We are a young company that builds battery module lines, and our first customers are waiting for their gluing stations. We need a gantry workstation that lays two-component adhesive on prismatic cells as they pass through the line on pallets.

1. The cell is 290 x 105 x 28 mm and weighs 1.9 kg. It gets four beads on top, each 250 mm long, 22 mm apart, laid at up to 400 mm/s.
2. Glue one cell every 3 s on average while the line runs.
3. Place beads within 0.5 mm. Keep the adhesive on each cell within 3 % of the set amount.
4. Adhesive reaches each outlet at 20 bar. Allow 2 kg of hose and adhesive at each outlet. Mixed adhesive hardens within minutes, so the station must purge and wipe itself. The operator must be able to weigh a shot there.
5. The line has two lanes, 490 mm apart. In each, pallets 240 mm wide arrive with their undersides 803 mm above the floor and return at 348 mm. They must move at 12 m/min or faster.
6. Keep within 3.4 m along the line, 3.5 m across it and 2.8 m in height. The floor takes 2,500 kg.
7. Supply is 220 V, 3,000 W, and air at 0.5 MPa. The adhesive plant stands apart and powers its own equipment, including any on the station.
8. The station stands inside the line's fence. Stop buttons must be in reach at the front and the rear. On a stop, or loss of power or air, no raised load may drop and no adhesive may run on.
9. We build ten a year. The first ones go straight to customers, so no piece may wait more than eight weeks for tooling, and our fitters must be able to service everything on site with hand tools.

**Design reasoning**

## Four cells every twelve seconds

One cell every 3 s is 12 s for four. A bead takes 250/400 = 0.63 s, plus two run-ups of 65 mm at a mean 200 mm/s: 1.3 s in all. Moving between lanes (490 mm at 520 mm/s), lifting and lowering (100 mm each at 250 mm/s) take about 2.1 s with their ramps.

| Choice | Options | Outcome |
|---|---|---|
| Heads | one: 16 strokes, 23 s; two: 8 strokes, 12.3 s; four: 4 strokes, 7.2 s | four |
| Long axis | 20 x 10 ball screws; toothed belts | belts: 520 mm/s needs 3,120 rpm, and a 1.5 m screw whips near 1,100 |
| Metering | one meter, branched; one for each head | one each: a branch favours the easier path |

Four pallets need about 6 s to roll in (1,440 mm at 243 mm/s). The heads therefore glue one lane while the other changes its batch.

## Reach: beads, sponges and bins

The four heads stand 360 mm apart, so the axis along the lanes needs only one bead, its run-ups and the shift to the bins: 400 mm. Across the lanes, the farthest bead lies 278 mm behind the station's middle and the bins 688 mm in front. That is 966 mm; the stroke is 1,200.

The lift also has 400 mm. At its lowest, with the heads up, the nozzles stand at 805 mm, just inside bins whose rims are at 812. Over the lanes the fixtures forbid that part of the stroke. Each head has its own 40 mm air slide, so an empty nest can be skipped.

## A bridge pulled equally at both ends

The bridge rides on two belt modules 1,870 mm apart. One 750 W servo and a 20:1 reducer with two outputs drive both through equal line shafts. The belt jaws are slotted, so the fitter squares the bridge before tensioning.

| Axis | Needs | Has |
|---|---|---|
| Bridge | 270 kg (estimate) x 3 m/s² = 810 N | 2.4 x 20 x 0.94 / 0.0331 = 1,360 N; 520 mm/s |
| Cross | 75 kg x 1.23 m/s² = 92 N | 20 x 10 screw: 1,357 N; 500 mm/s |
| Lift | 40 kg x 9.81 = 390 N | 20 x 5 screw: 2,714 N; 250 mm/s |
| Head slide | 5.7 kg: 56 N | 150 N |
| Pallet lift | 48 kg: 470 N | 50 mm bore at 0.5 MPa: 982 N |
| Conveyor | 120 N x 0.0466 m = 5.6 N m | 9 N m; 14.6 m/min |

Each coupling sees 23 N m, 68 at peak, against 60 rated and 120 peak. At full speed the bridge holds ½ x 270 x 0.52² = 37 J; the four buffers at an end take 60 J.

The bridge is a 12.7 mm plate under two 38.1 mm square tubes. The plate alone would sag 23 mm under the 140 kg hung from it; with the tubes it sags about 1.0 mm. The load stays near the middle, so the sag is nearly constant and is set out in the lift's zero.

Lift and heads hang in front of the cross module and tip it with about 120 N m. A separate rail 304 mm above the module's middle turns that into some 390 N on each. Rail and module at different depths would fight, so both seats are milled in one set-up after welding, and the spacer to the upper one is faced to the measured gap.

## Pallets that stop in the same place

Pallets are 359.8 mm long over their buffers, so four that close up behind a stopper lie at the heads' pitch. A notch in each tail lets the pre-stop's pawl rise between touching pallets. An air table lifts the batch 33 mm off the chains on one round and one diamond pin each. The pins are unevenly set, so a pallet seats one way round only. A sprung acetal pad pushes the cell against a fence with an estimated 43 N.

The chains are the accumulating kind: waiting pallets stand on free rollers while the chain runs on.

## Adhesive kept apart until the mixer

Four servo metering units stand on two posts in front. Each sends two unbranched hoses to its own valve, with a static mixer below. Relief valves open at 30 bar. Spring balancers on trolleys lift the hoses over the bridge. Four bins, a row of sponges, a scraping wire, cups and a scale stand on the front bench.

## Made in tens

| Pieces | Material | Process and what it asks |
|---|---|---|
| Base, posts, beams, bridge ribs | S235 | sawn tube, welded; closed tubes need vents |
| Frame and bridge plates, pads, gussets | S235 | laser, then tapped where screws go |
| Cabinet, trays, clamp brackets | S235 | laser and brake; 5 mm inside bends |
| Belt module bodies, cover strips, conveyor strands | 6063 | extrusion; one section throughout |
| Hose frame, conveyor ties | 6063 | sawn slotted profile |
| Carriages, screw module bodies, housings, head plate | 6061 | milling; rounded inside corners |
| Shafts; bearing caps | C45; 6061 | turning |
| Slack boxes, nip guards | PA12 | powder sintering, no mould |
| Clamp pads | acetal | milling |
| Bins | 304 | laser, rolled and welded |

The welded top frame is too large to mill, so the belt modules are shimmed level on it. Motors, reducer, rails, screws, cylinders, chains, valves and meters are bought.

## Leads and stops

The leads to the heads climb the right front post and cross in two cable chains, of bend radius 100 and 75; the bridge motor's climb the right rear post. A stop at once takes the torque off the meters, cuts the dispense valves' solenoids and brakes the drives; 0.3 s later it drops their power and the air. The bridge stops within an estimated 25 mm, which from 520 mm/s takes 0.1 s.

## Order of assembly and service

Base, conveyors with lifts and clamps, posts, bench, top frame, drive, belt modules, bridge, cross and lift modules, heads, cable chains, hose frame, stands, and last the bins, cups and scale. The meters overhang their stands' feet, so they go on only after anchoring. With the bridge at the rear, a key reaches the belt screws through holes in the bridge, saddles and cover strips.

## Check against the brief

The model below still lacks the head springs, the latching lift valves and the service tools named here, and they hold up its release.

| Target | Verdict |
|---|---|
| 400 mm/s, 250 mm beads | met: 500 mm/s, 65 mm run-up at the shorter end |
| 3 s a cell | about 1.8 s by sum, without purging; to be tested |
| 0.5 mm; 3 % | to be tested; the bridge's twist under acceleration is the main doubt, and along the lane the nests' end play alone takes 0.3 mm of the 0.5; twist and the sum of errors are to be worked out before release |
| 20 bar | to be tested; relief at 30 bar |
| 2 kg at each outlet | met: included in the lift's 390 N and the head slide's 56 N |
| Purge, wipe, weigh | met: the bins lie 966 mm in front of the farthest bead, and the stroke is 1,200 mm; nozzles go down to 805 mm, sponge tops stand at 855; a cup fits beside a bin under any head |
| Lanes and heights | met: 490, 803 and 348 mm; 14.6 m/min |
| Space | met: 3,008 x 3,167 x 2,463 mm |
| 2,500 kg | about 1,950 kg estimated; to be weighed |
| 3,000 W | 3 x 750 + 480 = 2,730 W before losses at full rating, with the meters on the adhesive plant's supply; the axes' needs above come to 421 + 46 + 98 = 565 W, so 1,045 W with the 24 V supply; to be measured |
| Stop buttons | met: two at the rear and two in front, on the posts' outer faces; with the left one alone, the right end of the bench's front would lie about 1.9 m from a button, and with both no part of it lies more than about 1.1 m away |
| No dropped load | partly missed: the brake holds the lift, and check valves hold the tables on a stop or loss of air; if power fails, the tables' air valves may switch before the air has gone and drive them down, so these must be latching valves, which stay put without current; a head caught in mid-stroke without air can sink up to 40 mm; each slide needs a spring that lifts more than 56 N over the whole stroke, its size and the slide's remaining push to be worked out |
| No adhesive runs on | to be tested: on a stop the safety relay cuts the dispense valves' solenoids at once, and springs close the valves; if they waited for the air to drop, they would stay open for 0.3 s, with pressure still in the hoses. The solenoids have a feed of their own, as the lifts' valves on the same manifold must not switch while the air is on; how soon the valves close is to be tested with the full length of tube |
| Eight weeks for tooling | to be confirmed: the extrusion dies are the long item, for about 213 m of strand and 33 m each of module body and cover strip a year; the die maker's delivery time is to be had before release |
| Hand tools | partly met: screws need only keys and spanners, but pressed bearings need a puller, and pressed pins and bushes a press; each station therefore needs, though the parts list lacks them yet, a bearing puller, a hand-turned screw clamp with sleeves that replaces the press, and a hand pin puller that draws the dowels from the blind holes of carriages and thrust blocks; the force of clamp and pin puller to be tested on the tightest pins and bushes |

The bridge has no brake. If power fails it may coast into its buffers, which are sized for that.

design.py (build123d, millimetres) builds the pieces and their assembly, and ends with product, the parts list, where each made piece names the folder of its shop programs. Its other words: bodies: what moves as one, the first standing still; joins: how the copies of a body hold; joints: a tree, each at 0 in the pose drawn; stops: copies that meet at the end of a range; couples: gears, screws, belts and cables; followers: pushed along until they touch; springs: their two ends; cables: drawn only; order: each copy with the way it comes from, and how far; show: about six seconds of the product at work; stands: false if it is held, hung or bolted down; mounted: what a wall, door or bench holds; yearly: how many are made in a year; spec: the ratings, loads, sizes and flows of such a product; drives: what moves each axis; tools: tool points with their payload. Part 1 of 5:

FILE: design.py
"""Battery cell gluing workstation: a three-axis gantry with four dispensing heads over two double-deck pallet conveyors."""
import math
from collections import defaultdict
from contextlib import contextmanager

from build123d import *


def both(a):
    return (-a, a)


def grid(us, vs):
    return [(u, v) for u in us for v in vs]


def corners(u, v):
    return grid(both(u), both(v))


def circle(d, angles=(45, 135, 225, 315)):
    return [(d / 2 * math.cos(math.radians(a)), d / 2 * math.sin(math.radians(a))) for a in angles]


def row(count, pitch):
    return [(k - (count - 1) / 2) * pitch for k in range(count)]


# ---------------------------------------------------------------- sizes
# Plate gauges and tube sections are the nearest inch stock
T1, T2, T3, T5, T6, T8, T10, T13, T16, T19, T25 = 1.52, 1.9, 3.04, 4.76, 6.35, 7.94, 9.53, 12.7, 15.88, 19.05, 25.4
TUBE_CORNER = 1.5  # outer radius, in walls
BEND_RADIUS = 5
CENTRE = [(0, 0)]
PLAY = 0.06  # running clearance on a diameter

# ISO metric coarse threads, ISO 4762 heads
PITCH = {3: 0.5, 4: 0.7, 5: 0.8, 6: 1, 8: 1.25, 10: 1.5, 12: 1.75, 16: 2}
CORE = {3: 2.5, 4: 3.3, 5: 4.2, 6: 5, 8: 6.8, 10: 8.5, 12: 10.2, 16: 14}
CLEAR = {3: 3.4, 4: 4.5, 5: 5.5, 6: 6.6, 8: 9, 10: 11, 12: 13.5}
COUNTERBORE = {4: 8.5, 5: 9.5, 6: 11, 8: 14.5, 10: 17.5}
SCREW_HEAD = {3: (5.5, 2.5), 4: (7, 3), 5: (8.5, 4), 6: (10, 5), 8: (13, 6), 10: (16, 8), 12: (18, 10)}  # diameter, key
B6004, B6202 = (20, 42, 12, 27), (15, 35, 11, 21.4)  # bore, outside, width, over the inner ring; 7202 as 6202
BEARING_SEAT, JOURNAL = B6004[1] - 0.02, B6004[0] + 0.01  # N7, bored; k5, ground
END_FLOAT = 0.3  # behind each outer ring, for the lengths that add up
CIRCLIP = (19, 1.2, 1.3)  # DIN 471 for a 20 shaft: groove diameter, thickness, groove width
CLINCH = {3: (4.2, 6.3, 1.5), 4: (5.4, 7.9, 2), 5: (6.4, 8.7, 2)}  # self-clinching nuts: hole, body, height
KEY, KEY_LENGTH, KEY_SEAT = 6, 25, 3.5  # DIN 6885 A

# Base
BASE_X, BASE_Y, BASE_UNDER = 2250, 2400, 30
BASE_TUBE, SPINE_TUBE = (203.2, 101.6, 3.18), (101.6, 101.6, 3.18)
BASE_MID, BASE_TOP = BASE_UNDER + BASE_TUBE[1] / 2, BASE_UNDER + BASE_TUBE[1]
SKID_X = (BASE_X - BASE_TUBE[0]) / 2
CROSS_TUBE_Y = (-998, -520, 598, 1076)
SPINE_X = 300
DECK = BASE_TOP + T10
DECK_INNER, DECK_TAB, DECK_OUTER, DECK_FRONT = 567, 830, 1116, -1090
FOOT_OUT, FOOT_BRACKET_Z, ANCHOR_Z = 52, 70, 94
SIDE_FOOT_Y, REAR_FOOT_X, ANCHOR_X = 945, 580, 770
FOOT_STUD, FOOT_BRACKET = (40, 128), 100

# Posts, top frame, braces
POST_X, POST_Y, POST_LENGTH = 950, 1025, 1300
POST_TUBE, BEAM_TUBE, BRACE_TUBE = (120.65, 120.65, 4.76), (76.2, 76.2, 3.96), (63.5, 38.1, 3.18)
POST_FOOT, POST_CAP = 200, 240
POST_FOOT_BOLTS, POST_CAP_BOLTS = corners(80, 80), corners(95, 95)
POST_Z = DECK + 2 * T19
BEAM_UNDER = POST_Z + POST_LENGTH + 2 * T19
BEAM_MID, BEAM_TOP = BEAM_UNDER + BEAM_TUBE[1] / 2, BEAM_UNDER + BEAM_TUBE[1]
BEAM_OFFSET = (POST_CAP - BEAM_TUBE[0]) / 2  # each tube of a pair, from the post's middle
FRAME_X, FRAME_Y = POST_X + POST_CAP / 2, POST_Y + POST_CAP / 2
TRACK = BEAM_TOP + T13
CABLE_EYE, CABLE_EYE_Z = (-82, 45), (720, 1300)  # from the middle of a post's face
PAD, PAD_BOLTS, BRACE_LEG = (140, 120), corners(52, 46), 570

# Conveyors; heights count from the shafts
LANE_Y, DECK_AXES = 245, (293, 748)
CONVEYOR_SHAFT_X, STRAND_Y, STRAND_WIDTH, STRAND_UNDER, STRAND_TOP = 1420, 104, 45, -60, 50
LINK_PITCH, LINK_ROLLER, LINK_INNER, TOOTH_WIDTH = 12.7, 8.51, 7.75, 7.2  # ISO 606 08B
CONVEYOR_CHAIN = (27, 16)  # accumulating chain 08B: width over its pins, diameter of its side rollers
SPROCKET_TEETH, SPROCKET_HUB = 23, 34
PITCH_RADIUS = round(LINK_PITCH / 2 / math.sin(math.pi / SPROCKET_TEETH), 2)
TOOTH_TIP, CHAIN_TOP = 3, PITCH_RADIUS + CONVEYOR_CHAIN[1] / 2
CHAIN_GUIDE, ROLLER_GAP = (33, 8, 2.5), 0.5  # width, height, floor; under the side rollers
GUIDE_SEATS = [z - CONVEYOR_CHAIN[1] / 2 - ROLLER_GAP - CHAIN_GUIDE[2] for z in both(PITCH_RADIUS)]
CONVEYOR_SHAFT, MOTOR_STUB, COLLAR, COLLAR_SCREW = 22.225, 36, 34, -32
HOUSING_X, HOUSING_Y, HOUSING_HEIGHT, HOUSING_WALL, CHAIN_WAY = (-87, 80), both(25), 106, 14, CONVEYOR_CHAIN[0] + 2
SPROCKET_WAY, BEARING_PAD = 20, 24  # the cheeks stay thick this far round the bearing
STRAND_LENGTH = 2 * (CONVEYOR_SHAFT_X + HOUSING_X[0])
STRAND_PORTS, SLACK_BOX_SCREWS, TORQUE_SCREW = grid([0], both(25)), grid(both(5), [-39]), [(-62, 0)]
SHOE_RADIUS = 20  # the deflector and the tensioner's shoe, in the slack box
CHAIN_BEND = SHOE_RADIUS + CONVEYOR_CHAIN[1] / 2
DEFLECTOR_AT, SHOE_AT = (HOUSING_X[0], -PITCH_RADIUS - CHAIN_BEND), (HOUSING_X[0] + 2 * CHAIN_BEND, -134)
GUARD_SCREW_Y = both(CHAIN_WAY / 2 + 4)
GUARD_SCREWS, SHOE_SCREWS, GUARD_FLANGE = grid([-77], GUARD_SCREW_Y), grid([SHOE_AT[0]], GUARD_SCREW_Y), 8
HOUSING_SEAT, CIRCLIP_Y, CIRCLIP_FROM_END = HOUSING_Y[1] - B6004[2], STRAND_Y + HOUSING_Y[1], 3.5
PROFILE = 45  # slotted aluminium profile, slot 8
PEDESTAL_X = 620
LOWER_TIES, UPPER_TIES = grid(both(PEDESTAL_X) + both(62), [STRAND_UNDER + PROFILE / 2]), grid(both(1290), [25])  # the middle pair carries the lift cylinder
STRAND_WALL = 3
TIE_BOLTS = both(40)
GEAR_CASE, GEAR_MOTOR_END, GEAR_MOTOR_AT = 42, 110, (-63, -90)  # from the housing's face and the shaft
PALLET_Z = DECK_AXES[1] + CHAIN_TOP

# Pallets, lifts, clamps
STATION_PITCH = 360  # four pallets close up behind the stopper; the pre-stop holds the rest back
STATIONS = row(4, STATION_PITCH)
PALLET_BUFFER, PALLET_BUFFERS = (10, 4, 4), grid(both(70), [T13 / 2])  # diameter, length, stud
PALLET, NEST, CELL = (STATION_PITCH - 2 * PALLET_BUFFER[1] - 0.2, 240), (310, 121, 35), (290, 105, 28)
NEST_WALL, NEST_FENCE, NEST_STOP, NEST_GAP, NEST_LEAD_IN = 15, 240, 70, CELL[0] + 0.6, 3
PALLET_PINS = [(-140, -40), (140, 25)]  # unevenly set, so that a pallet seats one way round only
NEST_SCREWS, PAWL_NOTCH = grid(both(90), [0]), (50, 20)
PALLET_BUSH, TAG, TAG_X = (12, 18, 12), 10, 100
LIFT_BASE_Z = DECK_AXES[1] + STRAND_UNDER + PROFILE
TABLE_RISE, PALLET_STROKE, GUIDE_SHAFTS = 37, 50, grid(both(330) + both(540), [0])
TABLE, TABLE_RIB, TABLE_RIB_SCREWS = (1386, 140), (1300, T13, 31.75), row(6, 230)
TABLE_RIB_Y = (TABLE[1] - TABLE_RIB[1]) / 2
CYLINDER_BOLTS, BUSH_BOLTS = corners(23.25, 23.25), circle(43)  # ISO 15552 bore 50; flanged bush LMF20
PALLET_PICKUP = round(PALLET_Z - LIFT_BASE_Z - TABLE_RISE - T16, 2)
PAWL, STOPPER_STROKE, LANE_UNIT_SCREWS = (20, 12), 10, grid([0], both(32))
STOPPER_X, PRE_STOP_X = round(STATIONS[-1] + (PALLET[0] + PAWL[0]) / 2), -740
READER_X = round(PRE_STOP_X - (PALLET[0] + PAWL[0]) / 2 + TAG_X)  # under the tag of the pallet that waits
LANE_UNITS = grid((STOPPER_X, PRE_STOP_X, READER_X), [0])
PALLET_SENSORS, PALLET_SENSOR = grid((STATIONS[0] + 170, STATIONS[-1] + 135), [0]), (12, 80)  # under the batch's last and first pallet
CYLINDER_PORTS, PORT_THREAD = grid([0], (-17, -139)), (13.2, 1.34)  # G1/4
CLAMP_STROKE, CLAMP_Z, CLAMP_HEIGHT = 50, 898, 33
PAD_SQUEEZE, PAD_TRAVEL = 5, 8  # the two springs press the cell with 43 N, of the cylinder's 100
CLAMP_Y = CELL[1] / 2 + CLAMP_STROKE - PAD_SQUEEZE  # the open pad's face, from the lane's middle
CLAMP_PAD, CLAMP_ROD, CLAMP_RODS = (260, 20, 20), 40, grid(both(90), [0])
CLAMP_PLATE = CLAMP_PAD[1] + CLAMP_ROD
SPRING_OUTER, SPRING_WIRE, SPRING_FREE, SPRING_FITTED = 14, 1.4, 30, CLAMP_ROD - T13
PUSHER_SCREWS, CLAMP_SCREWS = grid(both(12), [0]), [(-13, 85), (13, 145)]
CLAMP_SEAT, STRAND_FACE, STRAND_SLOT_Z, STRAND_LIP = CLAMP_Z - CLAMP_HEIGHT / 2, STRAND_Y + STRAND_WIDTH / 2, -8, 3.5
CLAMP_BRACKET, CLAMP_BRACKET_SCREWS = 84, grid(both(26), [DECK_AXES[1] + STRAND_SLOT_Z - CLAMP_SEAT])
CLAMP_BRACKET_PATH = [(T5 / 2, -175), (T5 / 2, -T5 / 2), (150, -T5 / 2)]
LEG_TUBE, PEDESTAL_BAR = (50.8, 50.8, 3.18), 31.75
LEG_X = PEDESTAL_X + (PEDESTAL_BAR + LEG_TUBE[0]) / 2
LEG_Y, LEG_LENGTH = row(3, 420), DECK_AXES[1] + STRAND_UNDER + 12 - DECK - T8
PEDESTAL_BOLTS, LANE_BLOCK_X = row(4, 320), 190

# Bench and cabinet
BENCH_TOP, BENCH_FRONT, BENCH_NOTCH, BENCH_BACK, BENCH_X, BENCH_FRONT_X = 660, -1070, -875, -473, 998, 825
BENCH_UNDER = BENCH_TOP - T10
BENCH_TIE_TUBE, BENCH_LEG_TUBE = (63.5, 63.5, 6.35), (57.15, 57.15, 3.18)
BENCH_TIE_Z = BENCH_UNDER - BENCH_TIE_TUBE[1] / 2
BENCH_TIE_X = POST_X - POST_TUBE[0] / 2 - T13 - T10
BENCH_LEG_X, BIN_Y = 968, -688
BENCH_LEG = BENCH_UNDER - T13 - DECK - T8
BENCH_TIE_SCREWS, BENCH_FOOT_BOLTS, BENCH_LEG_SCREWS = row(5, 340), both(65), both(95)
BIN, PURGE_SHIFT = (240, 152), 158
BENCH_POST, WIRE_POSTS, WIPER_Y, WIPER_POSTS = (19.05, 165), grid((-570, 876), [-594]), -520, row(3, 700)
CUPS, CUP_SEAT, SCALE_AT, BIN_SENSOR_AT = grid((-562, 518), [-700]), 3, (-835, -740), (885, BIN_Y)
BUTTONS = {"Stop button": 1150, "Reset button": 1270}  # heights on the posts' outer faces
STOP_BUTTON_TRAVEL, EARTH_AT = 5, (-640, -700)
CABINET_WIDTH, CABINET_HEIGHT, CABINET_FRONT, CABINET_DEPTH = 1610, 438, -1080, 280
CABINET_Z = DECK + T3 + CABINET_HEIGHT / 2
CABINET_PATH = [(s * (CABINET_WIDTH - T3) / 2, d) for s, d in ((-1, CABINET_DEPTH), (-1, -T3 / 2), (1, -T3 / 2), (1, CABINET_DEPTH))]
CABINET_BOLTS = grid(both(700), (-950, -850))
CABINET_PORTS = grid((-480, -100, 720), [150])
WALL_HOLES = {"Inlet": 38, "Main switch box": 30, "Filter fan": 100, "Outlet filter": 100}
GROMMETS = {"Grommet": (60, T3), "Hanger grommet": (60, T6), "Bridge grommet": (36, T13), "Post grommet": (24, T5)}  # hole, sheet
DOORS, DOOR, DOOR_SCREWS, HANDLE_Z, HANDLE_SCREWS = row(4, 402), (398, 436), grid(both(182), (-140, 105)) + [(0, 200)], 35, both(42)
# Bought units on two screws: width, height, depth
DEVICES = {"Servo drive": (55, 170, 170), "Power supply": (85, 125, 128), "Breaker": (36, 85, 72), "Contactor": (45, 80, 90), "Safety relay": (23, 100, 115),
           "Field block": (60, 170, 24), "Valve manifold": (260, 90, 60), "Air unit": (110, 60, 60), "Inlet": (44, 84, 30), "Stop button box": (68, 68, 55),
           "Bin sensor": (22, 24, 36), "Bead sensor": (44, 44, 22), "Tube coupler": (32, 100, 24), "Circuit protector": (45, 90, 115), "Earth bar": (16, 100, 14),
           "Stand connector": (36, 60, 24), "Main switch box": (70, 90, 65), "Filter fan": (120, 120, 36), "Outlet filter": (120, 120, 14)}
CABINET_LAYOUT = {"Servo drive": grid((520, 600, 680), [-10]), "Field block": [(-480, 0)], "Inlet": [(-700, 100)], "Earth bar": [(-720, -60)]}
BACK_LAYOUT = {"Valve manifold": [(-200, -20)], "Filter fan": [(-595, -110)], "Outlet filter": [(405, 130)]}  # outside the back wall
SIDE_LAYOUT = {"Main switch box": [(100, 140)], "Air unit": [(85, -30)]}  # outside the left wall, from its rear edge
FIELD_SOCKETS = grid(both(15), row(5, 32))  # M12
DIN_RAIL, DIN_RAIL_X, DIN_RAIL_SCREWS = (270, 35, 7.5), DOORS[2], grid(both(125), [0])  # EN 60715
RAIL_LAYOUT = {"Breaker": [(101, 0)], "Contactor": [(142, 0)], "Safety relay": [(176.5, 0)], "Circuit protector": [(211, 0)], "Power supply": [(277, 0)]}

# Profile rails: rail width, height, screw, grip under its head; block height, gap, width, body width, length, steel length, screw, pattern
RAILS = {25: (23, 22, 6, 13), 15: (15, 15, 4, 9.7)}
BLOCKS = {25: (36, 5.5, 70, 47, 84, 58, 8, corners(22.5, 28.5)), 15: (28, 4.3, 34, 34, 61, 39, 4, corners(13, 13))}
RAIL_PITCH = 60
BUFFER = (22, 19, 6)  # diameter, length, stud; two stand at each end of a module and give 10
SENSOR_SCREWS, FLAG_SCREWS, FLAG_ABOVE, FLAG_LENGTH = both(9), both(7), 40, 24
LIMIT_BEYOND = FLAG_LENGTH / 2 + 2  # a limit sensor trips 2 outside the working stroke
# Servo flange, 80 frame
MOTOR_FRAME, MOTOR_PILOT, MOTOR_SHAFT, MOTOR_BOLTS, MOTOR_FLANGE = 80, 70, (19, 35), circle(90), 8
MOTOR_LENGTH, BRAKE_MOTOR_LENGTH = 104, 138

# Bridge axis; a belt module's heights count from the track plate
MODULE_X, MODULE_Y, MODULE_LENGTH, MODULE_WIDTH, MODULE_HEIGHT = 935, 115, 1632, 100, 112
BRIDGE_STROKE, BRIDGE_OVERTRAVEL, BRIDGE_RAIL = 1200, 10, 1560
MODULE_FLOOR, RAIL_LAND, PULLEY_Z = 42, (32, 2), 58
PULLEY_TEETH, BELT_PITCH, PULLEY_D, BRIDGE_BELT = 26, 8, 64.8, (30, 2.6)  # HTD 8M
END_BLOCK, END_BORE, END_BLOCK_BOLTS = (113, 110), 72, grid(both(35), [11])
PULLEY_Y = (MODULE_LENGTH + END_BLOCK[1]) / 2
CAP_D, CAP_FLANGE, CAP_SCREWS, PULLEY_SHOULDER = 92, 6, circle(82), 24
CAP_SPIGOT = END_BLOCK[0] / 2 - PULLEY_SHOULDER
TOE_CLAMPS, TOE_SCREWS, TOE_OUT = row(5, 353), both(22), 9
BELT_CARRIAGE, BELT_BLOCKS = 310, both(113)
BELT_CARRIAGE_Z, BELT_RUN_Z, SADDLE_Z = MODULE_FLOOR + BLOCKS[25][0], PULLEY_Z + PULLEY_D / 2, 117
BELT_CLAMP, BELT_CLAMP_Y, BELT_CLAMP_SCREWS, JAW_TRAVEL = (58, 66), 41, corners(22, 18), 12
TENSION_SLOT, DRAW_SCREW_SEAT = (JAW_TRAVEL + CLEAR[5], CLEAR[5]), 15
JAW_PINS, JAW_GROOVE, JAW_GROOVES, TOOTH_DEPTH = grid(both(22), [0]), (35, 5.2), grid([0], row(8, BELT_PITCH)), 3.5
SADDLE_SCREWS, BRIDGE_BOLTS, BRIDGE_DOWEL = corners(36, 54), corners(38, 36), 38
SADDLE_LENGTH, SADDLE_RIB_Y = 420, 120
END_STOP_Y = (BRIDGE_STROKE + BELT_CARRIAGE + T19) / 2 + BRIDGE_OVERTRAVEL + BUFFER[1]
END_STOP_SCREW_Z, END_STOP_BUFFERS, STRIP_SCREWS = (61, 100), grid(both(29), [89]), both(23)
STRIP_WIDTH, STRIP_KEEL = 58, (32, 5.5)
BRIDGE_FLAG_Z = SADDLE_Z + T19 / 2
DRIVE_Y, DRIVE_Z = MODULE_Y + PULLEY_Y, TRACK + PULLEY_Z
REDUCER_RATIO, REDUCER_FACE, REDUCER_BOLTS, REDUCER_FOOT = 20, 75, corners(32, 56), 11
REDUCER_CLAMP = [(15, REDUCER_FACE - 12)]
COUPLING, COUPLING_X, SHAFT_END, STUB_END = (55, 70), (107, 831), 22, 18
LINE_SHAFT = (28.575, COUPLING_X[1] - COUPLING_X[0] - 4)
STUB_LENGTH, KEY_FROM_END = MODULE_X - COUPLING_X[1] - 2, 17

# Bridge
BRIDGE_Y, BRIDGE_Z, BRIDGE = MODULE_Y + BRIDGE_STROKE / 2, TRACK + SADDLE_Z + T19, (2090, 230)
RIB_TUBE = (38.1, 38.1, 6.35)
RIB_Y, RIB_Z, RIB_TOP = (BRIDGE[1] - RIB_TUBE[0]) / 2, BRIDGE_Z + T13 + RIB_TUBE[1] / 2, BRIDGE_Z + T13 + RIB_TUBE[1]
BRIDGE_TRAY_SCREWS, BRIDGE_PORT = (-300, 840), (520, 55)
CROSS_RIBS = (-MODULE_X, 300, MODULE_X, *BRIDGE_TRAY_SCREWS)
BRIDGE_FRONT = BRIDGE_Y - BRIDGE[1] / 2
SUPPORT_RAIL, SUPPORT_BLOCKS, SHOULDER = 880, both(55), 3
RAIL_BEAM, RAIL_BEAM_SEAT, RAIL_BEAM_BOLTS, RAIL_BEAM_GRIP = (-70, 16), 40, grid(row(5, 165), [-54]), 28  # heights from the support rail

# Screw modules: x along the travel from its middle, z from the mounting face
CROSS_WIDTH, LIFT_WIDTH, CROSS_EARS, LIFT_EARS = 135, 170, 85, 88
SCREW_STROKE, SCREW_CARRIAGE, SCREW_Z, SCREW_FLOOR, SCREW_COVER_Z = 400, 130, 42, 12, 70
CROSS_LEAD, LIFT_LEAD = 10, 5
CROSS_AT, LIFT_AT = 10, -80
SCREW_OVERTRAVEL, BEARING_NIP = 5, 0.4
SCREW_END = (SCREW_STROKE + SCREW_CARRIAGE) / 2 + SCREW_OVERTRAVEL + BUFFER[1]
THRUST_BLOCK, TAIL_BLOCK = 83, 40
SCREW_BODY_END = SCREW_END + THRUST_BLOCK
SCREW_RAIL, SCREW_RAIL_Y, SCREW_BLOCKS = 570, 45.5, both(34)
MODULE_BOLTS = grid((-240, -90, 230), both(22))
THRUST_BOLTS, MOTOR_PLATE_BOLTS, TAIL_BOLTS = grid((30, 50), both(48)), grid(both(53), (28, 56)), grid((-31, -9), both(27))
DOWEL, DOWEL_HOLE = 5, 14
DIAMOND_SHANK, DIAMOND_HEAD = DOWEL + 0.02, (DOWEL - 0.02, 10, 1)  # ground to s6; diameter, length, width of its two lands
THRUST_DOWELS, MOTOR_PLATE_DOWELS, TAIL_DOWELS = grid([12], both(48)), grid(both(53), [SCREW_Z]), grid([-20], both(48))
RETAINER_SCREWS, NUT_BOLTS, NUT_FLANGE, SCREW_BUFFERS = corners(19, 17), circle(47), 10, grid(both(50), [53])
BODY_GROOVE = (15, 20, 1.5)  # from, to, depth
COVER_GROOVE, COVER_GROOVES = (2 * SCREW_BODY_END + 10, 5, 0.5), grid([0], both(20))
SCREW_COVER_X, SCREW_COVER_Y = (-SCREW_END - TAIL_BLOCK / 2, SCREW_END + 72), both(34)
SCREW_COUPLING_X, SCREW_FLAG_Z, EAR = SCREW_END + 60, 72, 16

# Hanger, carrier, head
CARRIER_BACK = BRIDGE_FRONT - 61.4
CARRIER_FRONT, CARRIER_WIDTH, CARRIER_Z = CARRIER_BACK - T19, 200, (1120, 1900)
HANGER_Y, HANGER_WIDTH, CROSS_Z = CARRIER_BACK + CROSS_EARS, 740, 1470
HANGER_WINDOWS, HANGER_FLANGE, HANGER_GUSSETS, HANGER_BOLTS = grid(both(185), [178]), 150, both(300), grid(row(3, 240), both(40))
HANGER_FLANGE_Y = HANGER_Y + T13 + HANGER_FLANGE / 2
HANGER_SEATS = [(-CROSS_WIDTH / 2, CROSS_WIDTH / 2 + 2), (RIB_Z + RAIL_BEAM[0] - CROSS_Z, BRIDGE_Z - CROSS_Z)]  # for the cross module and the rail beam
HANGER_HOLDING = grid(row(4, 230), [100])  # holes that hold it down for milling
CARRIER_SPACER = CROSS_EARS - RAIL_BEAM_SEAT - BLOCKS[25][0]
LIFT_Z = 1419
HEAD_PLATE, HEAD_PLATE_Z = (1200, 250), 1365
HEAD_FACE = CARRIER_FRONT - LIFT_EARS - T16
# On the head plate's face: x to the right, y up from its middle, z toward the operator
HEAD_WINDOWS = grid((-428, -300, 300, 428), [-60])
DUCT_Y, DUCT_SCREWS, DUCT_SLOT, DUCT_SLOT_X = 80, row(4, 300), (56, 20), -240
HEAD_UNITS = {"Field block": (-360, 30), "Tube coupler": (-360, 98)}  # behind the plate
COUPLER_PORTS, COUPLER_BUNDLE = grid(both(8), row(8, 12)[:6]), (0, 38)
SLIDE_Y, SLIDE_HEIGHT, HEAD_STROKE, SLIDE_SCREWS, SLIDE_TABLE_SCREWS = -45, 24, 40, both(66), corners(31, 32)
SLIDE_TABLE_Y = SLIDE_Y + HEAD_STROKE / 2
HEAD_BRACKET, LEAD_CLIP_Y = (90, (-378, 33)), -215
STOP_BLOCK_Y, STOP_BLOCK_SCREWS, ABSORBER_Z = 47, both(25), 18
VALVE_Y, VALVE, VALVE_SCREWS, VALVE_OUTLET = -75, 46, [(-15, -12), (15, -12)], -80
MIXER = (25, 285)
HOLDER_Y, HOLDER_SCREWS, BEAD_SENSOR_Y = -290, both(22), -338
NOZZLE_Y = HEAD_FACE - SLIDE_HEIGHT - T13 - VALVE / 2
NOZZLE_Z = HEAD_PLATE_Z + VALVE_Y + VALVE_OUTLET - MIXER[1]
PURGE_POSE, BEAD_LIFT = {"bridge": BIN_Y - NOZZLE_Y, "cross": PURGE_SHIFT}, 30  # at that lift the nozzles run 3.4 above the cells

# Cable chains: inner width, bend radius, lower run, upper run
CHAIN_INNER, CHAIN_HEIGHT, CHAIN_WALL, CHAIN_TAB, CHAIN_SCREWS = 45, 62, 8, (30, 4), both(44)
SIDE_CHAIN, BRIDGE_CHAIN = (100, 100, 1704, 204), (90, 75, 1010, 200)
CHAIN_ARM, CHAIN_ARM_BOLTS = (38.1, 31.75), (1005, 1030)
SIDE_CHAIN_AT = (1138, 893, BRIDGE_Z + T13 + CHAIN_ARM[1] + CHAIN_HEIGHT / 2 - SIDE_CHAIN[1])
CHAIN_ARM_Y = SIDE_CHAIN_AT[1] - SIDE_CHAIN[3] - CHAIN_TAB[0] / 2
SIDE_TRAY_Z = SIDE_CHAIN_AT[2] - SIDE_CHAIN[1] - CHAIN_HEIGHT / 2
SIDE_TRAY, SIDE_TRAY_Y, SIDE_TRAY_SCREWS = 1870, 65, grid(row(5, 430), [-32])
SIDE_TRAY_PATH = [(T3 / 2, -50), (T3 / 2, -T3 / 2), (136, -T3 / 2), (136, 20)]
BRIDGE_CHAIN_AT = (-230, 688, RIB_TOP + T3 + CHAIN_HEIGHT / 2 + BRIDGE_CHAIN[1])
BRIDGE_TRAY, BRIDGE_TRAY_X = 1266, 293
BRIDGE_TRAY_PATH = [(-66, 18), (-66, -T3 / 2), (66, -T3 / 2), (66, 18)]
CHAIN_BRACKET_Z = BRIDGE_CHAIN_AT[2] + BRIDGE_CHAIN[1] - CHAIN_HEIGHT / 2
CHAIN_BRACKET, CHAIN_BRACKET_SCREWS = 90, grid(both(28), [-68])
CHAIN_BRACKET_PATH = [(T3 / 2, -85), (T3 / 2, -T3 / 2), (210, -T3 / 2)]

# Hose frame: centre lines of its bars
HOSE_FRAME_X, HOSE_FRAME_Y, HOSE_FRAME_Z = 377, 1092, 2432
UPRIGHT_X, STRINGER_Z, RUNG_Y, BALANCER_X, BALANCER_Y = 75, 2250, 360, 292, 98
UPRIGHT = HOSE_FRAME_Z - TRACK - 1.5 * PROFILE
UPRIGHT_Z = TRACK + PROFILE + UPRIGHT / 2
SILL, SILL_BOLTS, TOOL_RAIL, BALANCER_SCREWS = 480, both(190), 1040, both(25)
TROLLEY, TROLLEY_STOP, TROLLEY_STOP_Y = (80, 12), (16, 18, 6), 508
TROLLEY_REACH = TROLLEY_STOP_Y - (TROLLEY[0] + TROLLEY_STOP[0]) / 2
BALANCER_Z, BALANCER_DROP = HOSE_FRAME_Z - 1.5 * PROFILE - TROLLEY[1], 203
HOSE_HANGER_Z, HOSE_HANGER_EYE, HOSE_RISE = 1830, 44, 270
HANDS = {-1: "left", 1: "right"}
HOSES_UP = {f"{hand} {part}": to for hand in HANDS.values() for part, to in (("trolley", -TROLLEY_REACH - BALANCER_Y), ("hanger", -HOSE_RISE))}

# Metering stands
STAND_X, STAND_Y, STAND_PLATE_Z, STAND_TOP = 1040, -1588, 64, 2037
STAND_TUBE, STAND_FEET = (76.2, 76.2, 4.76), corners(68, 68)
STAND_ANCHORS = circle(174, (15, 105, 195, 285))  # between feet and gussets, where a drill reaches the floor
STAND_PORTS = (330, 1800)  # the meters' leads run down inside the post
METER_Z, METER_Y, METER_BOLTS = 1975, both(163), corners(45, 60)
RELIEF_PORTS, RELIEF_SEAT = grid(both(33), [-188]), 85


# ---------------------------------------------------------------- features
# Each works on the part that is being built. A span is (from, to), or a length about the origin.
# Points across an axis are (y, z) for x, (x, z) for y and (x, y) for z.
def span(s):
    return (min(s), max(s)) if isinstance(s, tuple) else (-s / 2, s / 2)


def spot(axis, level, point):
    u, v = point
    return {"x": (level, u, v), "y": (u, level, v), "z": (u, v, level)}[axis]


def shifted(points, du=0, dv=0):
    return [(u + du, v + dv) for u, v in points]


def around(centres, pattern):
    return [point for centre in centres for point in shifted(pattern, *centre)]


def swapped(points):
    return [(v, u) for u, v in points]


def symmetric(half):
    return half + [(-u, v) for u, v in reversed(half)]


def rectangle(u, v):
    (a, b), (c, d) = span(u), span(v)
    return [(a, c), (b, c), (b, d), (a, d)]


def octagon(width, height, cut):
    u, v = width / 2, height / 2
    return symmetric([(u - cut, -v), (u, cut - v), (u, v - cut), (u - cut, v)])


def outline(points, voids=()):
    with BuildSketch() as sketch:
        Polygon(*points, align=None)
        for void in voids:
            Polygon(*void, align=None, mode=Mode.SUBTRACT)
    return sketch.sketch


def rounded(u, v, radius, at=CENTRE):
    (a, b), (c, d) = span(u), span(v)
    with BuildSketch() as sketch:
        with Locations(*shifted(at, (a + b) / 2, (c + d) / 2)):
            RectangleRounded(b - a, d - c, radius)
    return sketch.sketch


def slots(length, width, at=CENTRE, angle=0):
    with BuildSketch() as sketch:
        with Locations(*at):
            SlotOverall(length, width, rotation=angle)
    return sketch.sketch


def prism(sketch, axis, along, mode=Mode.ADD):
    a, b = span(along)
    plane = {"x": Plane.YZ.offset(a), "y": Plane.XZ.offset(-b), "z": Plane.XY.offset(a)}[axis]
    extrude(plane * sketch, amount=b - a, dir=plane.z_dir, mode=mode)


def block(x, y, z, mode=Mode.ADD):
    spans = [span(s) for s in (x, y, z)]
    with Locations(tuple((a + b) / 2 for a, b in spans)):
        Box(*(b - a for a, b in spans), mode=mode)


def pocket(x, y, z):
    block(x, y, z, Mode.SUBTRACT)


def plate(x, y, thickness, radius=3):
    prism(rounded(x, y, radius), "z", (0, thickness))


def boss(d, axis, along, at=CENTRE, mode=Mode.ADD):
    a, b = span(along)
    with Locations(*[spot(axis, (a + b) / 2, point) for point in at]):
        Cylinder(d / 2, b - a, rotation={"x": (0, 90, 0), "y": (-90, 0, 0), "z": (0, 0, 0)}[axis], mode=mode)


def holes(d, axis, along, at=CENTRE):
    boss(d, axis, along, at, Mode.SUBTRACT)


def through(d, at=CENTRE):
    """Holes along z through everything; at a thread's own diameter they are tapped."""
    with Locations(*at):
        Hole(d / 2)


def tapped(m, axis, face, depth, at=CENTRE):
    """Blind tapped holes from a face, drilled three pitches deeper; depth has the sign of the way in."""
    holes(m, axis, (face, face + depth), at)
    holes(CORE[m], axis, (face, face + depth + math.copysign(3 * PITCH[m], depth)), at)


def counterbored(m, seat, top, at):
    through(CLEAR[m], at)
    holes(COUNTERBORE[m], "z", (seat, top), at)


def lead_in(part, d, axis, levels, size=0.5):
    """Chamfers the circles of diameter d at these levels."""
    k = "xyz".index(axis)
    rims = [e for e in part.edges().filter_by(GeomType.CIRCLE) if abs(e.radius - d / 2) < 0.001 and any(abs(tuple(e.arc_center)[k] - v) < 0.001 for v in levels)]
    chamfer(rims, size)


def turned(profile, mode=Mode.ADD):
    """Revolves (radius, z) points about z."""
    revolve(Plane.XZ * outline(profile), Axis.Z, mode=mode)


def tube(section, length, vent=True):
    """Rectangular tube along x; a vent in its underside lets the air out in welding."""
    width, height, wall = section
    prism(rounded(width, height, TUBE_CORNER * wall), "x", length)
    prism(rounded(width - 2 * wall, height - 2 * wall, (TUBE_CORNER - 1) * wall), "x", length, Mode.SUBTRACT)
    if vent:
        holes(4.5, "z", (-height / 2, 0), [(length / 4, 0)])


def folded(path, thickness, length):
    """Sheet along x, folded at right angles; path is its middle line in (y, z)."""
    points = [Vector(*p) for p in path]
    ways = [(b - a).normalized() for a, b in zip(points, points[1:])]
    lefts = [Vector(-w.Y, w.X) * thickness / 2 for w in ways]
    offsets = [lefts[0], *(a + b for a, b in zip(lefts, lefts[1:])), lefts[-1]]
    sides = {s: [p + o * s for p, o in zip(points, offsets)] for s in both(1)}
    with BuildSketch() as sketch:
        Polygon(*sides[-1], *reversed(sides[1]), align=None)
        for k, (a, b) in enumerate(zip(ways, ways[1:]), 1):
            for s in both(1):
                inner = a.cross(b).Z * s > 0
                fillet(sketch.vertices().sort_by_distance(sides[s][k])[0], BEND_RADIUS + (0 if inner else thickness))
    prism(sketch.sketch, "x", length)


def ear_bolts(width):
    return grid(SCREW_BLOCKS, both((width - EAR) / 2))


def ear_dowels(width):
    return grid([0], both((width - EAR) / 2))


def rail_holes(length):
    return row(int((length - 16) // RAIL_PITCH) + 1, RAIL_PITCH)


def device_screws(name):
    return grid([0], both(DEVICES[name][1] / 2 + 8))


def layout_screws(layout):
    return [p for name, at in layout.items() for p in around(at, device_screws(name))]


def cabinet_screws():
    return layout_screws(CABINET_LAYOUT) + shifted(DIN_RAIL_SCREWS, DIN_RAIL_X)


def limit_sensor_screws(stroke, flag_z):
    return around(grid(both(stroke / 2 + LIMIT_BEYOND), [flag_z - FLAG_ABOVE]), grid(SENSOR_SCREWS, [0]))


def guide_channel(seat, top):
    """One side of the channel that holds a chain guide under its lip, from the floor up."""
    u, v = CHAIN_GUIDE[0] / 2 + 0.2, seat + CHAIN_GUIDE[1] + 0.2
    return [(u, seat), (u, v), (u - 1.5, v), (u - 1.5, top)]


def chain_screws(run):
    return grid([run + CHAIN_TAB[0] / 2], CHAIN_SCREWS)


# Extruded sections: outline, voids
SLOT_SIDE = [(22.5, -20.5), (22.5, -4), (18, -4), (18, -10), (14, -10), (10, -6), (10, 6), (14, 10), (18, 10), (18, 4), (22.5, 4), (22.5, 20.5)]
PROFILE_SECTION = [(u * c - v * s, u * s + v * c) for c, s in ((1, 0), (0, 1), (-1, 0), (0, -1)) for u, v in SLOT_SIDE]
STRAND_SIDE = [(22.5, STRAND_UNDER), (22.5, -12), (19, -12), (19, -16), (12, -16), (12, 0), (19, 0), (19, -4), (22.5, -4)]
STRAND_SECTION = (STRAND_SIDE + [(22.5, 63), (17, 63), (17, STRAND_TOP), *symmetric(guide_channel(GUIDE_SEATS[1], STRAND_TOP)[::-1]), (-22.5, STRAND_TOP)]
                  + [(-u, v) for u, v in reversed(STRAND_SIDE)],
                  [*(rectangle((s * 5, s * 19.5), (3, 33)) for s in both(1)), rectangle(18, (-20, 0)), symmetric(guide_channel(GUIDE_SEATS[0], -47) + [(19.5, -47), (19.5, -30)])])
BELT_MODULE_SECTION = (symmetric([(50, 0), (50, 10), (45, 10), (45, 19), (50, 19), (50, 46), (47, 46), (47, 52), (50, 52), (50, 70), (47, 70), (47, 76), (50, 76),
                                  (50, MODULE_HEIGHT), (43, MODULE_HEIGHT), (43, MODULE_FLOOR)]),
                       [rectangle(48, (6, 30)), rectangle((29, 44), (23, 36)), rectangle((-44, -29), (23, 36))])
STRIP_SECTION = (symmetric([(STRIP_KEEL[0] / 2, -STRIP_KEEL[1]), (STRIP_KEEL[0] / 2, 0), (STRIP_WIDTH / 2, 0), (STRIP_WIDTH / 2, T1)]),
                 [rectangle(STRIP_KEEL[0] - 2 * T1, (T1 - STRIP_KEEL[1], 0))])


def profile_bar(length, ends_tapped=True):
    prism(outline(PROFILE_SECTION), "x", length)
    holes(CORE[8], "x", length)
    for s in both(1) if ends_tapped else ():
        holes(8, "x", (s * length / 2, s * (length / 2 - 26)))


# ---------------------------------------------------------------- base and frame
def make_skid():
    with BuildPart() as skid:
        tube(BASE_TUBE, BASE_Y, vent=False)
    return skid.part


def make_base_cross_tube():
    with BuildPart() as member:
        tube(BASE_TUBE, BASE_X - 2 * BASE_TUBE[0])
    return member.part


def make_long_spine():
    with BuildPart() as spine:
        tube(SPINE_TUBE, CROSS_TUBE_Y[2] - CROSS_TUBE_Y[1] - BASE_TUBE[0])
    return spine.part


def make_short_spine():
    with BuildPart() as spine:
        tube(SPINE_TUBE, CROSS_TUBE_Y[1] - CROSS_TUBE_Y[0] - BASE_TUBE[0])
    return spine.part


def make_deck():
    """The origin lies on the posts' line; turned over, it is the left deck."""
    end = BASE_Y / 2
    edge = [(DECK_INNER, DECK_FRONT), (DECK_TAB, DECK_FRONT), (DECK_TAB, -end), (DECK_OUTER, -end), (DECK_OUTER, end), (DECK_INNER, end)]
    with BuildPart() as deck:
        extrude(outline(shifted(edge, -POST_X)), T10)
        through(8, grid([LEG_X - POST_X], PEDESTAL_BOLTS) + shifted(grid([BENCH_LEG_X], BENCH_FOOT_BOLTS), -POST_X, BIN_Y))
        through(6, shifted(CABINET_BOLTS[2:] + [(-EARTH_AT[0], EARTH_AT[1])], -POST_X))
        through(8, grid(both(60) + both(120), both(450)))  # for further conveyor legs
    return deck.part


def make_centre_pad():
    with BuildPart() as pad:
        plate(360, 170, T10)
    return pad.part


def make_bracket_pad():
    """Takes a foot's moment into the tube's corners."""
    with BuildPart() as pad:
        plate(120, 90, T10)
    return pad.part


def make_foot_bracket():
    with BuildPart() as bracket:
        extrude(outline(symmetric([(FOOT_BRACKET / 2, T10 - FOOT_OUT), (FOOT_BRACKET / 2, 20), (28, 42)])), T19)
        through(16)
    return bracket.part


def make_foot_gusset():
    with BuildPart() as web:
        gusset(60, 32, T6)
    return web.part


def make_post_pad():
    with BuildPart() as pad:
        plate(POST_FOOT, POST_FOOT, T19)
        through(12, POST_FOOT_BOLTS)
    return pad.part


def make_post_foot():
    with BuildPart() as foot:
        plate(POST_FOOT, POST_FOOT, T19)
        through(CLEAR[12], POST_FOOT_BOLTS)
    return foot.part


def make_post():
    buttons = [(z - POST_Z - POST_LENGTH / 2, 0) for z in BUTTONS.values()]
    with BuildPart() as post:
        tube(POST_TUBE, POST_LENGTH)
        holes(4, "y", (0, POST_TUBE[0]), around(buttons, swapped(device_screws("Stop button box"))))
    return post.part


def make_post_cap():
    with BuildPart() as cap:
        plate(POST_CAP, POST_CAP, T19)
        through(CLEAR[12], POST_CAP_BOLTS)
    return cap.part


def make_cable_hanger():
    """The leads that climb a post are tied to its eye."""
    u, v = CABLE_EYE
    with BuildPart() as hanger:
        plate((u - 42, -20), (0, v + 42), T6)
        through(GROMMETS["Hanger grommet"][0], [CABLE_EYE])
    return hanger.part


def make_frame_pad():
    with BuildPart() as pad:
        plate(POST_CAP, POST_CAP, T19)
        through(12, POST_CAP_BOLTS)
    return pad.part


def make_bolting_pad():
    with BuildPart() as pad:
        plate(*PAD, T13)
        through(8, PAD_BOLTS)
    return pad.part


def make_end_plate():
    with BuildPart() as end:
        plate(*PAD, T10)
        through(CLEAR[8], PAD_BOLTS)
    return end.part


BRACE_LENGTH = (BRACE_LEG - T10) / math.cos(math.radians(45))


def make_knee_brace():
    half = BRACE_TUBE[1] / 2
    with BuildPart() as brace:
        tube(BRACE_TUBE, BRACE_LENGTH + 4 * half)
        prism(outline(symmetric([(BRACE_LENGTH / 2 + half + 1, -half - 1), (BRACE_LENGTH / 2 - half - 1, half + 1)])), "y", 2 * BRACE_TUBE[0], Mode.INTERSECT)
    return brace.part


def make_left_beam():
    with BuildPart() as beam:
        tube(BEAM_TUBE, 2 * (FRAME_Y - T3))
    return beam.part


def make_right_beam():
    with BuildPart() as beam:
        add(make_left_beam())
        holes(4, "y", (0, -BEAM_TUBE[0]), shifted(SIDE_TRAY_SCREWS, SIDE_TRAY_Y, SIDE_TRAY_Z - BEAM_MID))
    return beam.part


def make_inner_beam():
    with BuildPart() as beam:
        tube(BEAM_TUBE, 2 * (FRAME_Y - BEAM_TUBE[0]))
    return beam.part


def make_outer_tie():
    with BuildPart() as tie:
        tube(BEAM_TUBE, 2 * (FRAME_X - BEAM_TUBE[0]))
    return tie.part


def make_inner_tie():
    with BuildPart() as tie:
        tube(BEAM_TUBE, 2 * POST_X - POST_CAP)
    return tie.part


def make_tube_cap():
    with BuildPart() as cap:
        plate(BEAM_TUBE[0] - 3, BEAM_TUBE[1] - 3, T3, 6)
    return cap.part


def make_track_plate():  # the welded frame is too large to mill, so the modules are shimmed level on it
    """The origin lies under the belt module's middle line."""
    with BuildPart() as track:
        plate((POST_X - POST_CAP / 2 - MODULE_X, 118), 2 * FRAME_Y, T13)
        through(6, around(grid(both(MODULE_WIDTH / 2 + TOE_OUT), TOE_CLAMPS), shifted(grid([0], TOE_SCREWS), 0, MODULE_Y)))
        through(12, around(grid([POST_X - MODULE_X], both(POST_Y - 15)), corners(82, 60)))  # for lifting eyes
    return track.part


def make_centre_plate():
    with BuildPart() as seat:
        plate(500, POST_CAP - 20, T13)
        through(8, grid(SILL_BOLTS, [HOSE_FRAME_Y - POST_Y]))
        through(17, grid(both(UPRIGHT_X), [HOSE_FRAME_Y - POST_Y]))  # room for the uprights' screw heads
    return seat.part


def make_drive_plate():
    with BuildPart() as seat:
        add(make_centre_plate())
        through(8, shifted(REDUCER_BOLTS, 0, DRIVE_Y - POST_Y))
    return seat.part


# ---------------------------------------------------------------- conveyors, lifts, clamps, pallets
def make_pedestal_foot():
    with BuildPart() as foot:
        plate(80, (PEDESTAL_BOLTS[0] - 25, PEDESTAL_BOLTS[-1] + 25), T8)
        through(CLEAR[8], grid([0], PEDESTAL_BOLTS))
    return foot.part


def make_pedestal_leg():
    with BuildPart() as leg:
        tube(LEG_TUBE, LEG_LENGTH, vent=False)
    return leg.part


def make_pedestal_bar():
    with BuildPart() as bar:
        block(2 * (LEG_Y[-1] + 35), PEDESTAL_BAR, PEDESTAL_BAR)
        through(8, around(grid(both(LANE_Y), [0]), grid(TIE_BOLTS, [0])))
    return bar.part


def make_conveyor_strand():
    """The chain runs in the top channel and returns through the lowest hollow; the lip guides the pallets."""
    with BuildPart() as strand:
        prism(outline(*STRAND_SECTION), "x", STRAND_LENGTH)
        holes(CLEAR[8], "y", STRAND_WIDTH, LOWER_TIES + UPPER_TIES)
        holes(COUNTERBORE[8], "y", (0, STRAND_WIDTH / 2), LOWER_TIES)  # these screws bear on the inner wall, beside the returning chain
        for s in both(1):
            tapped(6, "x", s * STRAND_LENGTH / 2, -s * 15, STRAND_PORTS)
    return strand.part


def make_conveyor_tie():
    with BuildPart() as tie:
        profile_bar(2 * STRAND_Y - STRAND_WIDTH)
        through(CLEAR[8], grid(TIE_BOLTS, [0]))
    return tie.part


def make_conveyor_housing():
    """Both cheeks are alike, so it serves at all four corners: the outer one takes the bearing, the inner one passes the collar."""
    (back, nose), face = HOUSING_X, HOUSING_Y[1]
    room = (back + HOUSING_WALL, nose - HOUSING_WALL)
    with BuildPart() as housing:
        block(HOUSING_X, HOUSING_Y, HOUSING_HEIGHT)
        fillet(housing.edges().filter_by(Axis.Y).group_by(Axis.X)[-1], 8)
        prism(rounded(room, SPROCKET_WAY, 6.5), "z", HOUSING_HEIGHT, Mode.SUBTRACT)
        prism(rounded((BEARING_PAD, room[1]), CHAIN_WAY, 6.5), "z", HOUSING_HEIGHT, Mode.SUBTRACT)  # the chain's way round the sprocket
        prism(rounded((back + HOUSING_WALL, -47), 26, 6.5), "z", HOUSING_HEIGHT, Mode.SUBTRACT)  # a flat for the strand screws' heads
        holes(SPROCKET_HUB + 2, "y", HOUSING_Y)
        for s in both(1):
            prism(rounded(room, CHAIN_WAY, 6.5), "z", (s * BEARING_PAD, s * HOUSING_HEIGHT / 2), Mode.SUBTRACT)
            pocket((back, 0), CHAIN_WAY, (s * (CHAIN_TOP - CONVEYOR_CHAIN[1] - 1), s * CHAIN_TOP))  # the chain's ways in and out
            prism(slots(160, 68, [(0, 46)], 90), "y", (s * (face - 1), s * face), Mode.SUBTRACT)  # the recess round the bearing
            holes(BEARING_SEAT, "y", (s * (HOUSING_SEAT - END_FLOAT), s * face))
        lead_in(housing, BEARING_SEAT, "y", both(face - 1))
        holes(8, "y", HOUSING_Y, TORQUE_SCREW)
        holes(CLEAR[6], "x", (back, back + HOUSING_WALL), STRAND_PORTS)
        holes(COUNTERBORE[6], "x", (nose - HOUSING_WALL - 2, nose), STRAND_PORTS)  # the driver's way to the strand screws
        holes(5, "x", (room[1], nose), SLACK_BOX_SCREWS)
        tapped(4, "z", -HOUSING_HEIGHT / 2, 14, GUARD_SCREWS + SHOE_SCREWS)
    return housing.part


def make_nip_guard():
    """Closes the underside of a housing that has no slack box."""
    with BuildPart() as guard:
        plate((HOUSING_X[0], HOUSING_X[1] - 8), HOUSING_Y, GUARD_FLANGE)
        pocket((HOUSING_X[0], 40), CHAIN_WAY, (GUARD_FLANGE - 3, GUARD_FLANGE))
        through(CLEAR[4], GUARD_SCREWS + SHOE_SCREWS)
    return guard.part

def make_slack_box():
    """Holds the chain's slack loop with its tensioner, and turns the chain into the strand."""
    (back, nose), top, wall = HOUSING_X, -HOUSING_HEIGHT / 2, 2.5
    with BuildPart() as box:
        with BuildSketch(Plane.XZ):
            with BuildLine():
                Polyline((back, -222), (back, top), (nose + wall, top), (nose + wall, -222))
                SagittaArc((nose + wall, -222), (back, -222), 10)
            make_face()
        extrude(amount=HOUSING_Y[1], both=True)
        pocket((back + wall, nose), 2 * (HOUSING_Y[1] - wall), (-220, top))
        block((back, back + SHOE_RADIUS), HOUSING_Y, (top - GUARD_FLANGE, top))
        pocket((back, 0), CHAIN_WAY, (top - GUARD_FLANGE, top))
        boss(2 * SHOE_RADIUS, "y", CHAIN_WAY, [DEFLECTOR_AT])
        pocket((back - SHOE_RADIUS, back), HOUSING_Y, (-222, top))
        block((nose, nose + wall), HOUSING_Y, (top, -32))
        holes(CLEAR[5], "x", (nose, nose + wall), SLACK_BOX_SCREWS)
        holes(CLEAR[4], "z", (top - GUARD_FLANGE, top), GUARD_SCREWS)
        holes(SCREW_HEAD[4][0] + 0.6, "z", (-240, -220), GUARD_SCREWS)  # the driver's way
    return box.part


def make_lift_base():
    with BuildPart() as base:
        plate((READER_X - 30, STOPPER_X + 30), 110, T16)
        through(CLEAR[8], grid(both(PEDESTAL_X), TIE_BOLTS) + CYLINDER_BOLTS)
        through(41)
        through(23, GUIDE_SHAFTS)
        through(PALLET_SENSOR[0], PALLET_SENSORS)  # M12 x 1
        through(4, shifted(swapped(device_screws("Field block")), LANE_BLOCK_X))
        through(5, around(GUIDE_SHAFTS, BUSH_BOLTS) + around(LANE_UNITS, LANE_UNIT_SCREWS))
    return base.part


def make_lift_table():
    with BuildPart() as table:
        plate(*TABLE, T16, 10)
        counterbored(10, T16 - 10.5, T16, CENTRE)
        counterbored(8, T16 - 9, T16, GUIDE_SHAFTS)
        through(5, grid(TABLE_RIB_SCREWS, both(TABLE_RIB_Y)))
        through(20, PALLET_SENSORS)
        through(8, around(grid(STATIONS, [0]), PALLET_PINS))  # reamed H7
    return table.part


def make_table_rib():
    with BuildPart() as rib:
        block(*TABLE_RIB)
        through(CLEAR[5], grid(TABLE_RIB_SCREWS, [0]))
    return rib.part


def make_clamp_bracket():
    with BuildPart() as bracket:
        folded(CLAMP_BRACKET_PATH, T5, CLAMP_BRACKET)
        holes(CLEAR[6], "y", (0, T5), CLAMP_BRACKET_SCREWS)
        through(4, shifted(CLAMP_SCREWS, 0, CLAMP_Y - STRAND_FACE))
    return bracket.part


def make_clamp_pusher():
    with BuildPart() as pusher:
        block(CLAMP_PAD[0], T13, T25)
        holes(8.2, "y", T13, CLAMP_RODS)
        holes(CLEAR[5], "y", T13, PUSHER_SCREWS)
    return pusher.part


def make_clamp_pad():
    length, depth, height = CLAMP_PAD
    with BuildPart() as pad:
        block(length, (0, depth), height)
        for s in both(1):
            block((s * 40, s * 60), (0, depth + SPRING_FITTED - PAD_TRAVEL), height)  # stops that keep the springs from going solid
        tapped(6, "y", depth, -13, CLAMP_RODS)
    return pad.part


def make_clamp_spring():
    with BuildPart() as spring:
        boss(SPRING_OUTER, "z", (0, SPRING_FITTED))
        through(SPRING_OUTER - 2 * SPRING_WIRE)
    return spring.part


def make_pallet():
    """The notch in its tail lets a pawl rise in front of the pallet that follows."""
    end = PALLET[0] / 2
    with BuildPart() as pallet:
        extrude(outline(octagon(*PALLET, 15)), T13)
        extrude(rounded(2 * PAWL_NOTCH[0], PAWL_NOTCH[1], 3, [(-end, 0)]), T13, mode=Mode.SUBTRACT)
        through(PALLET_BUSH[1], PALLET_PINS)  # reamed H7
        through(TAG + 0.1, [(TAG_X, 0)])
        through(6, NEST_SCREWS)
        for s in both(1):
            tapped(PALLET_BUFFER[2], "x", s * end, -s * 12, PALLET_BUFFERS)
    return pallet.part


def make_cell_nest():
    """Two end stops place the cell along the lane, and the clamp pushes it against the fence; the lip opposite passes under the clamp's pad."""
    length, width, height = NEST
    fence, top = -CELL[1] / 2, height + NEST_WALL
    with BuildPart() as nest:
        block(length, width, (0, height))
        block(NEST_FENCE, (-width / 2, fence), (height, top))
        block(NEST_FENCE, (1 - fence, width / 2), (height, height + 3))
        for s in both(1):
            block((s * NEST_GAP / 2, s * length / 2), NEST_STOP, (height, top))
        rims = [(0, fence, top)] + [(x, 0, top) for x in both(NEST_GAP / 2)]
        chamfer([nest.edges().sort_by_distance(p)[0] for p in rims], NEST_LEAD_IN)
        counterbored(6, height - 11, height, NEST_SCREWS)
        holes(CLEAR[12], "z", (0, 4), PALLET_PINS)  # room for the pins' tips
    return nest.part


# ---------------------------------------------------------------- bench and cabinet
def make_bench_tie():
    with BuildPart() as tie:
        tube(BENCH_TIE_TUBE, 2 * BENCH_TIE_X)
        holes(6, "z", (0, BENCH_TIE_TUBE[1]), grid(BENCH_TIE_SCREWS, [0]))
    return tie.part


def make_bench_foot():
    with BuildPart() as foot:
        plate(80, 180, T8)
        through(CLEAR[8], grid([0], BENCH_FOOT_BOLTS))
    return foot.part


def make_bench_leg():
    with BuildPart() as leg:
        tube(BENCH_LEG_TUBE, BENCH_LEG)
    return leg.part


def make_bench_bearer():
    with BuildPart() as bearer:
        plate(60, 260, T13)
        through(6, grid([0], BENCH_LEG_SCREWS))
    return bearer.part


BENCH_SCREWS = grid(BENCH_TIE_SCREWS, [-POST_Y]) + shifted(grid(both(BENCH_LEG_X), BENCH_LEG_SCREWS), 0, BIN_Y)
BENCH_POSTS = WIRE_POSTS + shifted(grid(WIPER_POSTS, [WIPER_Y]), PURGE_SHIFT)


def make_bench_top():
    """The origin lies on the bins' line."""
    edge = symmetric([(BENCH_FRONT_X, BENCH_FRONT), (BENCH_FRONT_X, BENCH_NOTCH), (BENCH_X, BENCH_NOTCH), (BENCH_X, BENCH_BACK)])
    units = shifted(device_screws("Bin sensor"), *BIN_SENSOR_AT)
    with BuildPart() as top:
        extrude(outline(shifted(edge, 0, -BIN_Y)), T10)
        fillet(top.edges().filter_by(Axis.Z), 6)
        through(CLEAR[6], shifted(BENCH_SCREWS + BENCH_POSTS, 0, -BIN_Y))
        through(4, shifted(units, 0, -BIN_Y))
        through(6, around(grid(STATIONS, [0]), shifted(grid(both(60), [-147]), PURGE_SHIFT)))  # for holders in front of the bins
    return top.part


def make_bench_post():
    d, height = BENCH_POST
    with BuildPart() as post:
        boss(d, "z", (0, height))
        tapped(6, "z", 0, 14)
        tapped(6, "z", height, -14)
    return post.part


def make_wiper_bar():  # the sponges stand still and the gantry draws the nozzles over them
    with BuildPart() as bar:
        plate(1440, 50, T10)
        through(CLEAR[6], grid(WIPER_POSTS, [0]))
    return bar.part


def make_bin_shell():
    d, height = BIN
    with BuildPart() as shell:
        boss(d, "z", (0, height - T1))
        through(d - 2 * T1)
    return shell.part


def make_bin_bottom():
    with BuildPart() as bottom:
        boss(BIN[0], "z", (0, T1))
    return bottom.part


def make_cabinet_floor():
    with BuildPart() as floor:
        plate(CABINET_WIDTH, (-T3, CABINET_DEPTH + 10), T3, 2)
        through(CLEAR[6], shifted(CABINET_BOLTS, 0, -CABINET_FRONT))
    return floor.part


def make_cabinet_roof():
    with BuildPart() as roof:
        plate(CABINET_WIDTH, (-T3, CABINET_DEPTH + 10), T3, 2)
    return roof.part


def make_cabinet_shell():
    """Back and sides in one sheet; x points down, and the electrics are screwed to z = 0."""
    def on_wall(points):
        return [(-v, u) for u, v in points]
    left = (-CABINET_WIDTH / 2, T3 - CABINET_WIDTH / 2)
    with BuildPart() as shell:
        folded(CABINET_PATH, T3, CABINET_HEIGHT)
        through(CLINCH[4][0], on_wall(cabinet_screws() + layout_screws(BACK_LAYOUT)))
        holes(CLINCH[4][0], "y", left, on_wall(layout_screws(SIDE_LAYOUT)))
        through(GROMMETS["Grommet"][0], on_wall(CABINET_PORTS))
        for name, d in WALL_HOLES.items():
            if name in SIDE_LAYOUT:
                holes(d, "y", left, on_wall(SIDE_LAYOUT[name]))
            else:
                through(d, on_wall({**CABINET_LAYOUT, **BACK_LAYOUT}[name]))
    return shell.part


def make_cabinet_front():
    with BuildPart() as front:
        plate(CABINET_WIDTH, CABINET_HEIGHT, T3, 1)
        extrude(rounded(335, 370, 10, grid(DOORS, [0])), T3, mode=Mode.SUBTRACT)
        through(CLINCH[4][0], around(grid(DOORS, [0]), DOOR_SCREWS))
    return front.part


def make_door_panel():
    with BuildPart() as door:
        plate(*DOOR, T2)
        extrude(rounded(69, 29, 3, [(0, HANDLE_Z)]), T2, mode=Mode.SUBTRACT)
        through(CLEAR[4], DOOR_SCREWS)
        through(CLINCH[3][0], grid(HANDLE_SCREWS, [HANDLE_Z]))
    return door.part


# ---------------------------------------------------------------- bridge axis
def make_belt_module_body():
    """The rail's seat and shoulder are milled from a land on the extrusion's floor."""
    with BuildPart() as body:
        prism(outline(*BELT_MODULE_SECTION), "y", MODULE_LENGTH)
        block((RAILS[25][0] / 2, RAIL_LAND[0] / 2), BRIDGE_RAIL, (MODULE_FLOOR, MODULE_FLOOR + RAIL_LAND[1]))
        holes(6, "z", (20, MODULE_FLOOR), grid([0], rail_holes(BRIDGE_RAIL)))
        holes(CLEAR[6], "x", MODULE_WIDTH, grid(both(END_STOP_Y), END_STOP_SCREW_Z))
        holes(3, "x", (-MODULE_WIDTH, 0), limit_sensor_screws(BRIDGE_STROKE, BRIDGE_FLAG_Z))
        for s in both(1):
            tapped(8, "y", s * MODULE_LENGTH / 2, -s * 24, END_BLOCK_BOLTS)
    return body.part
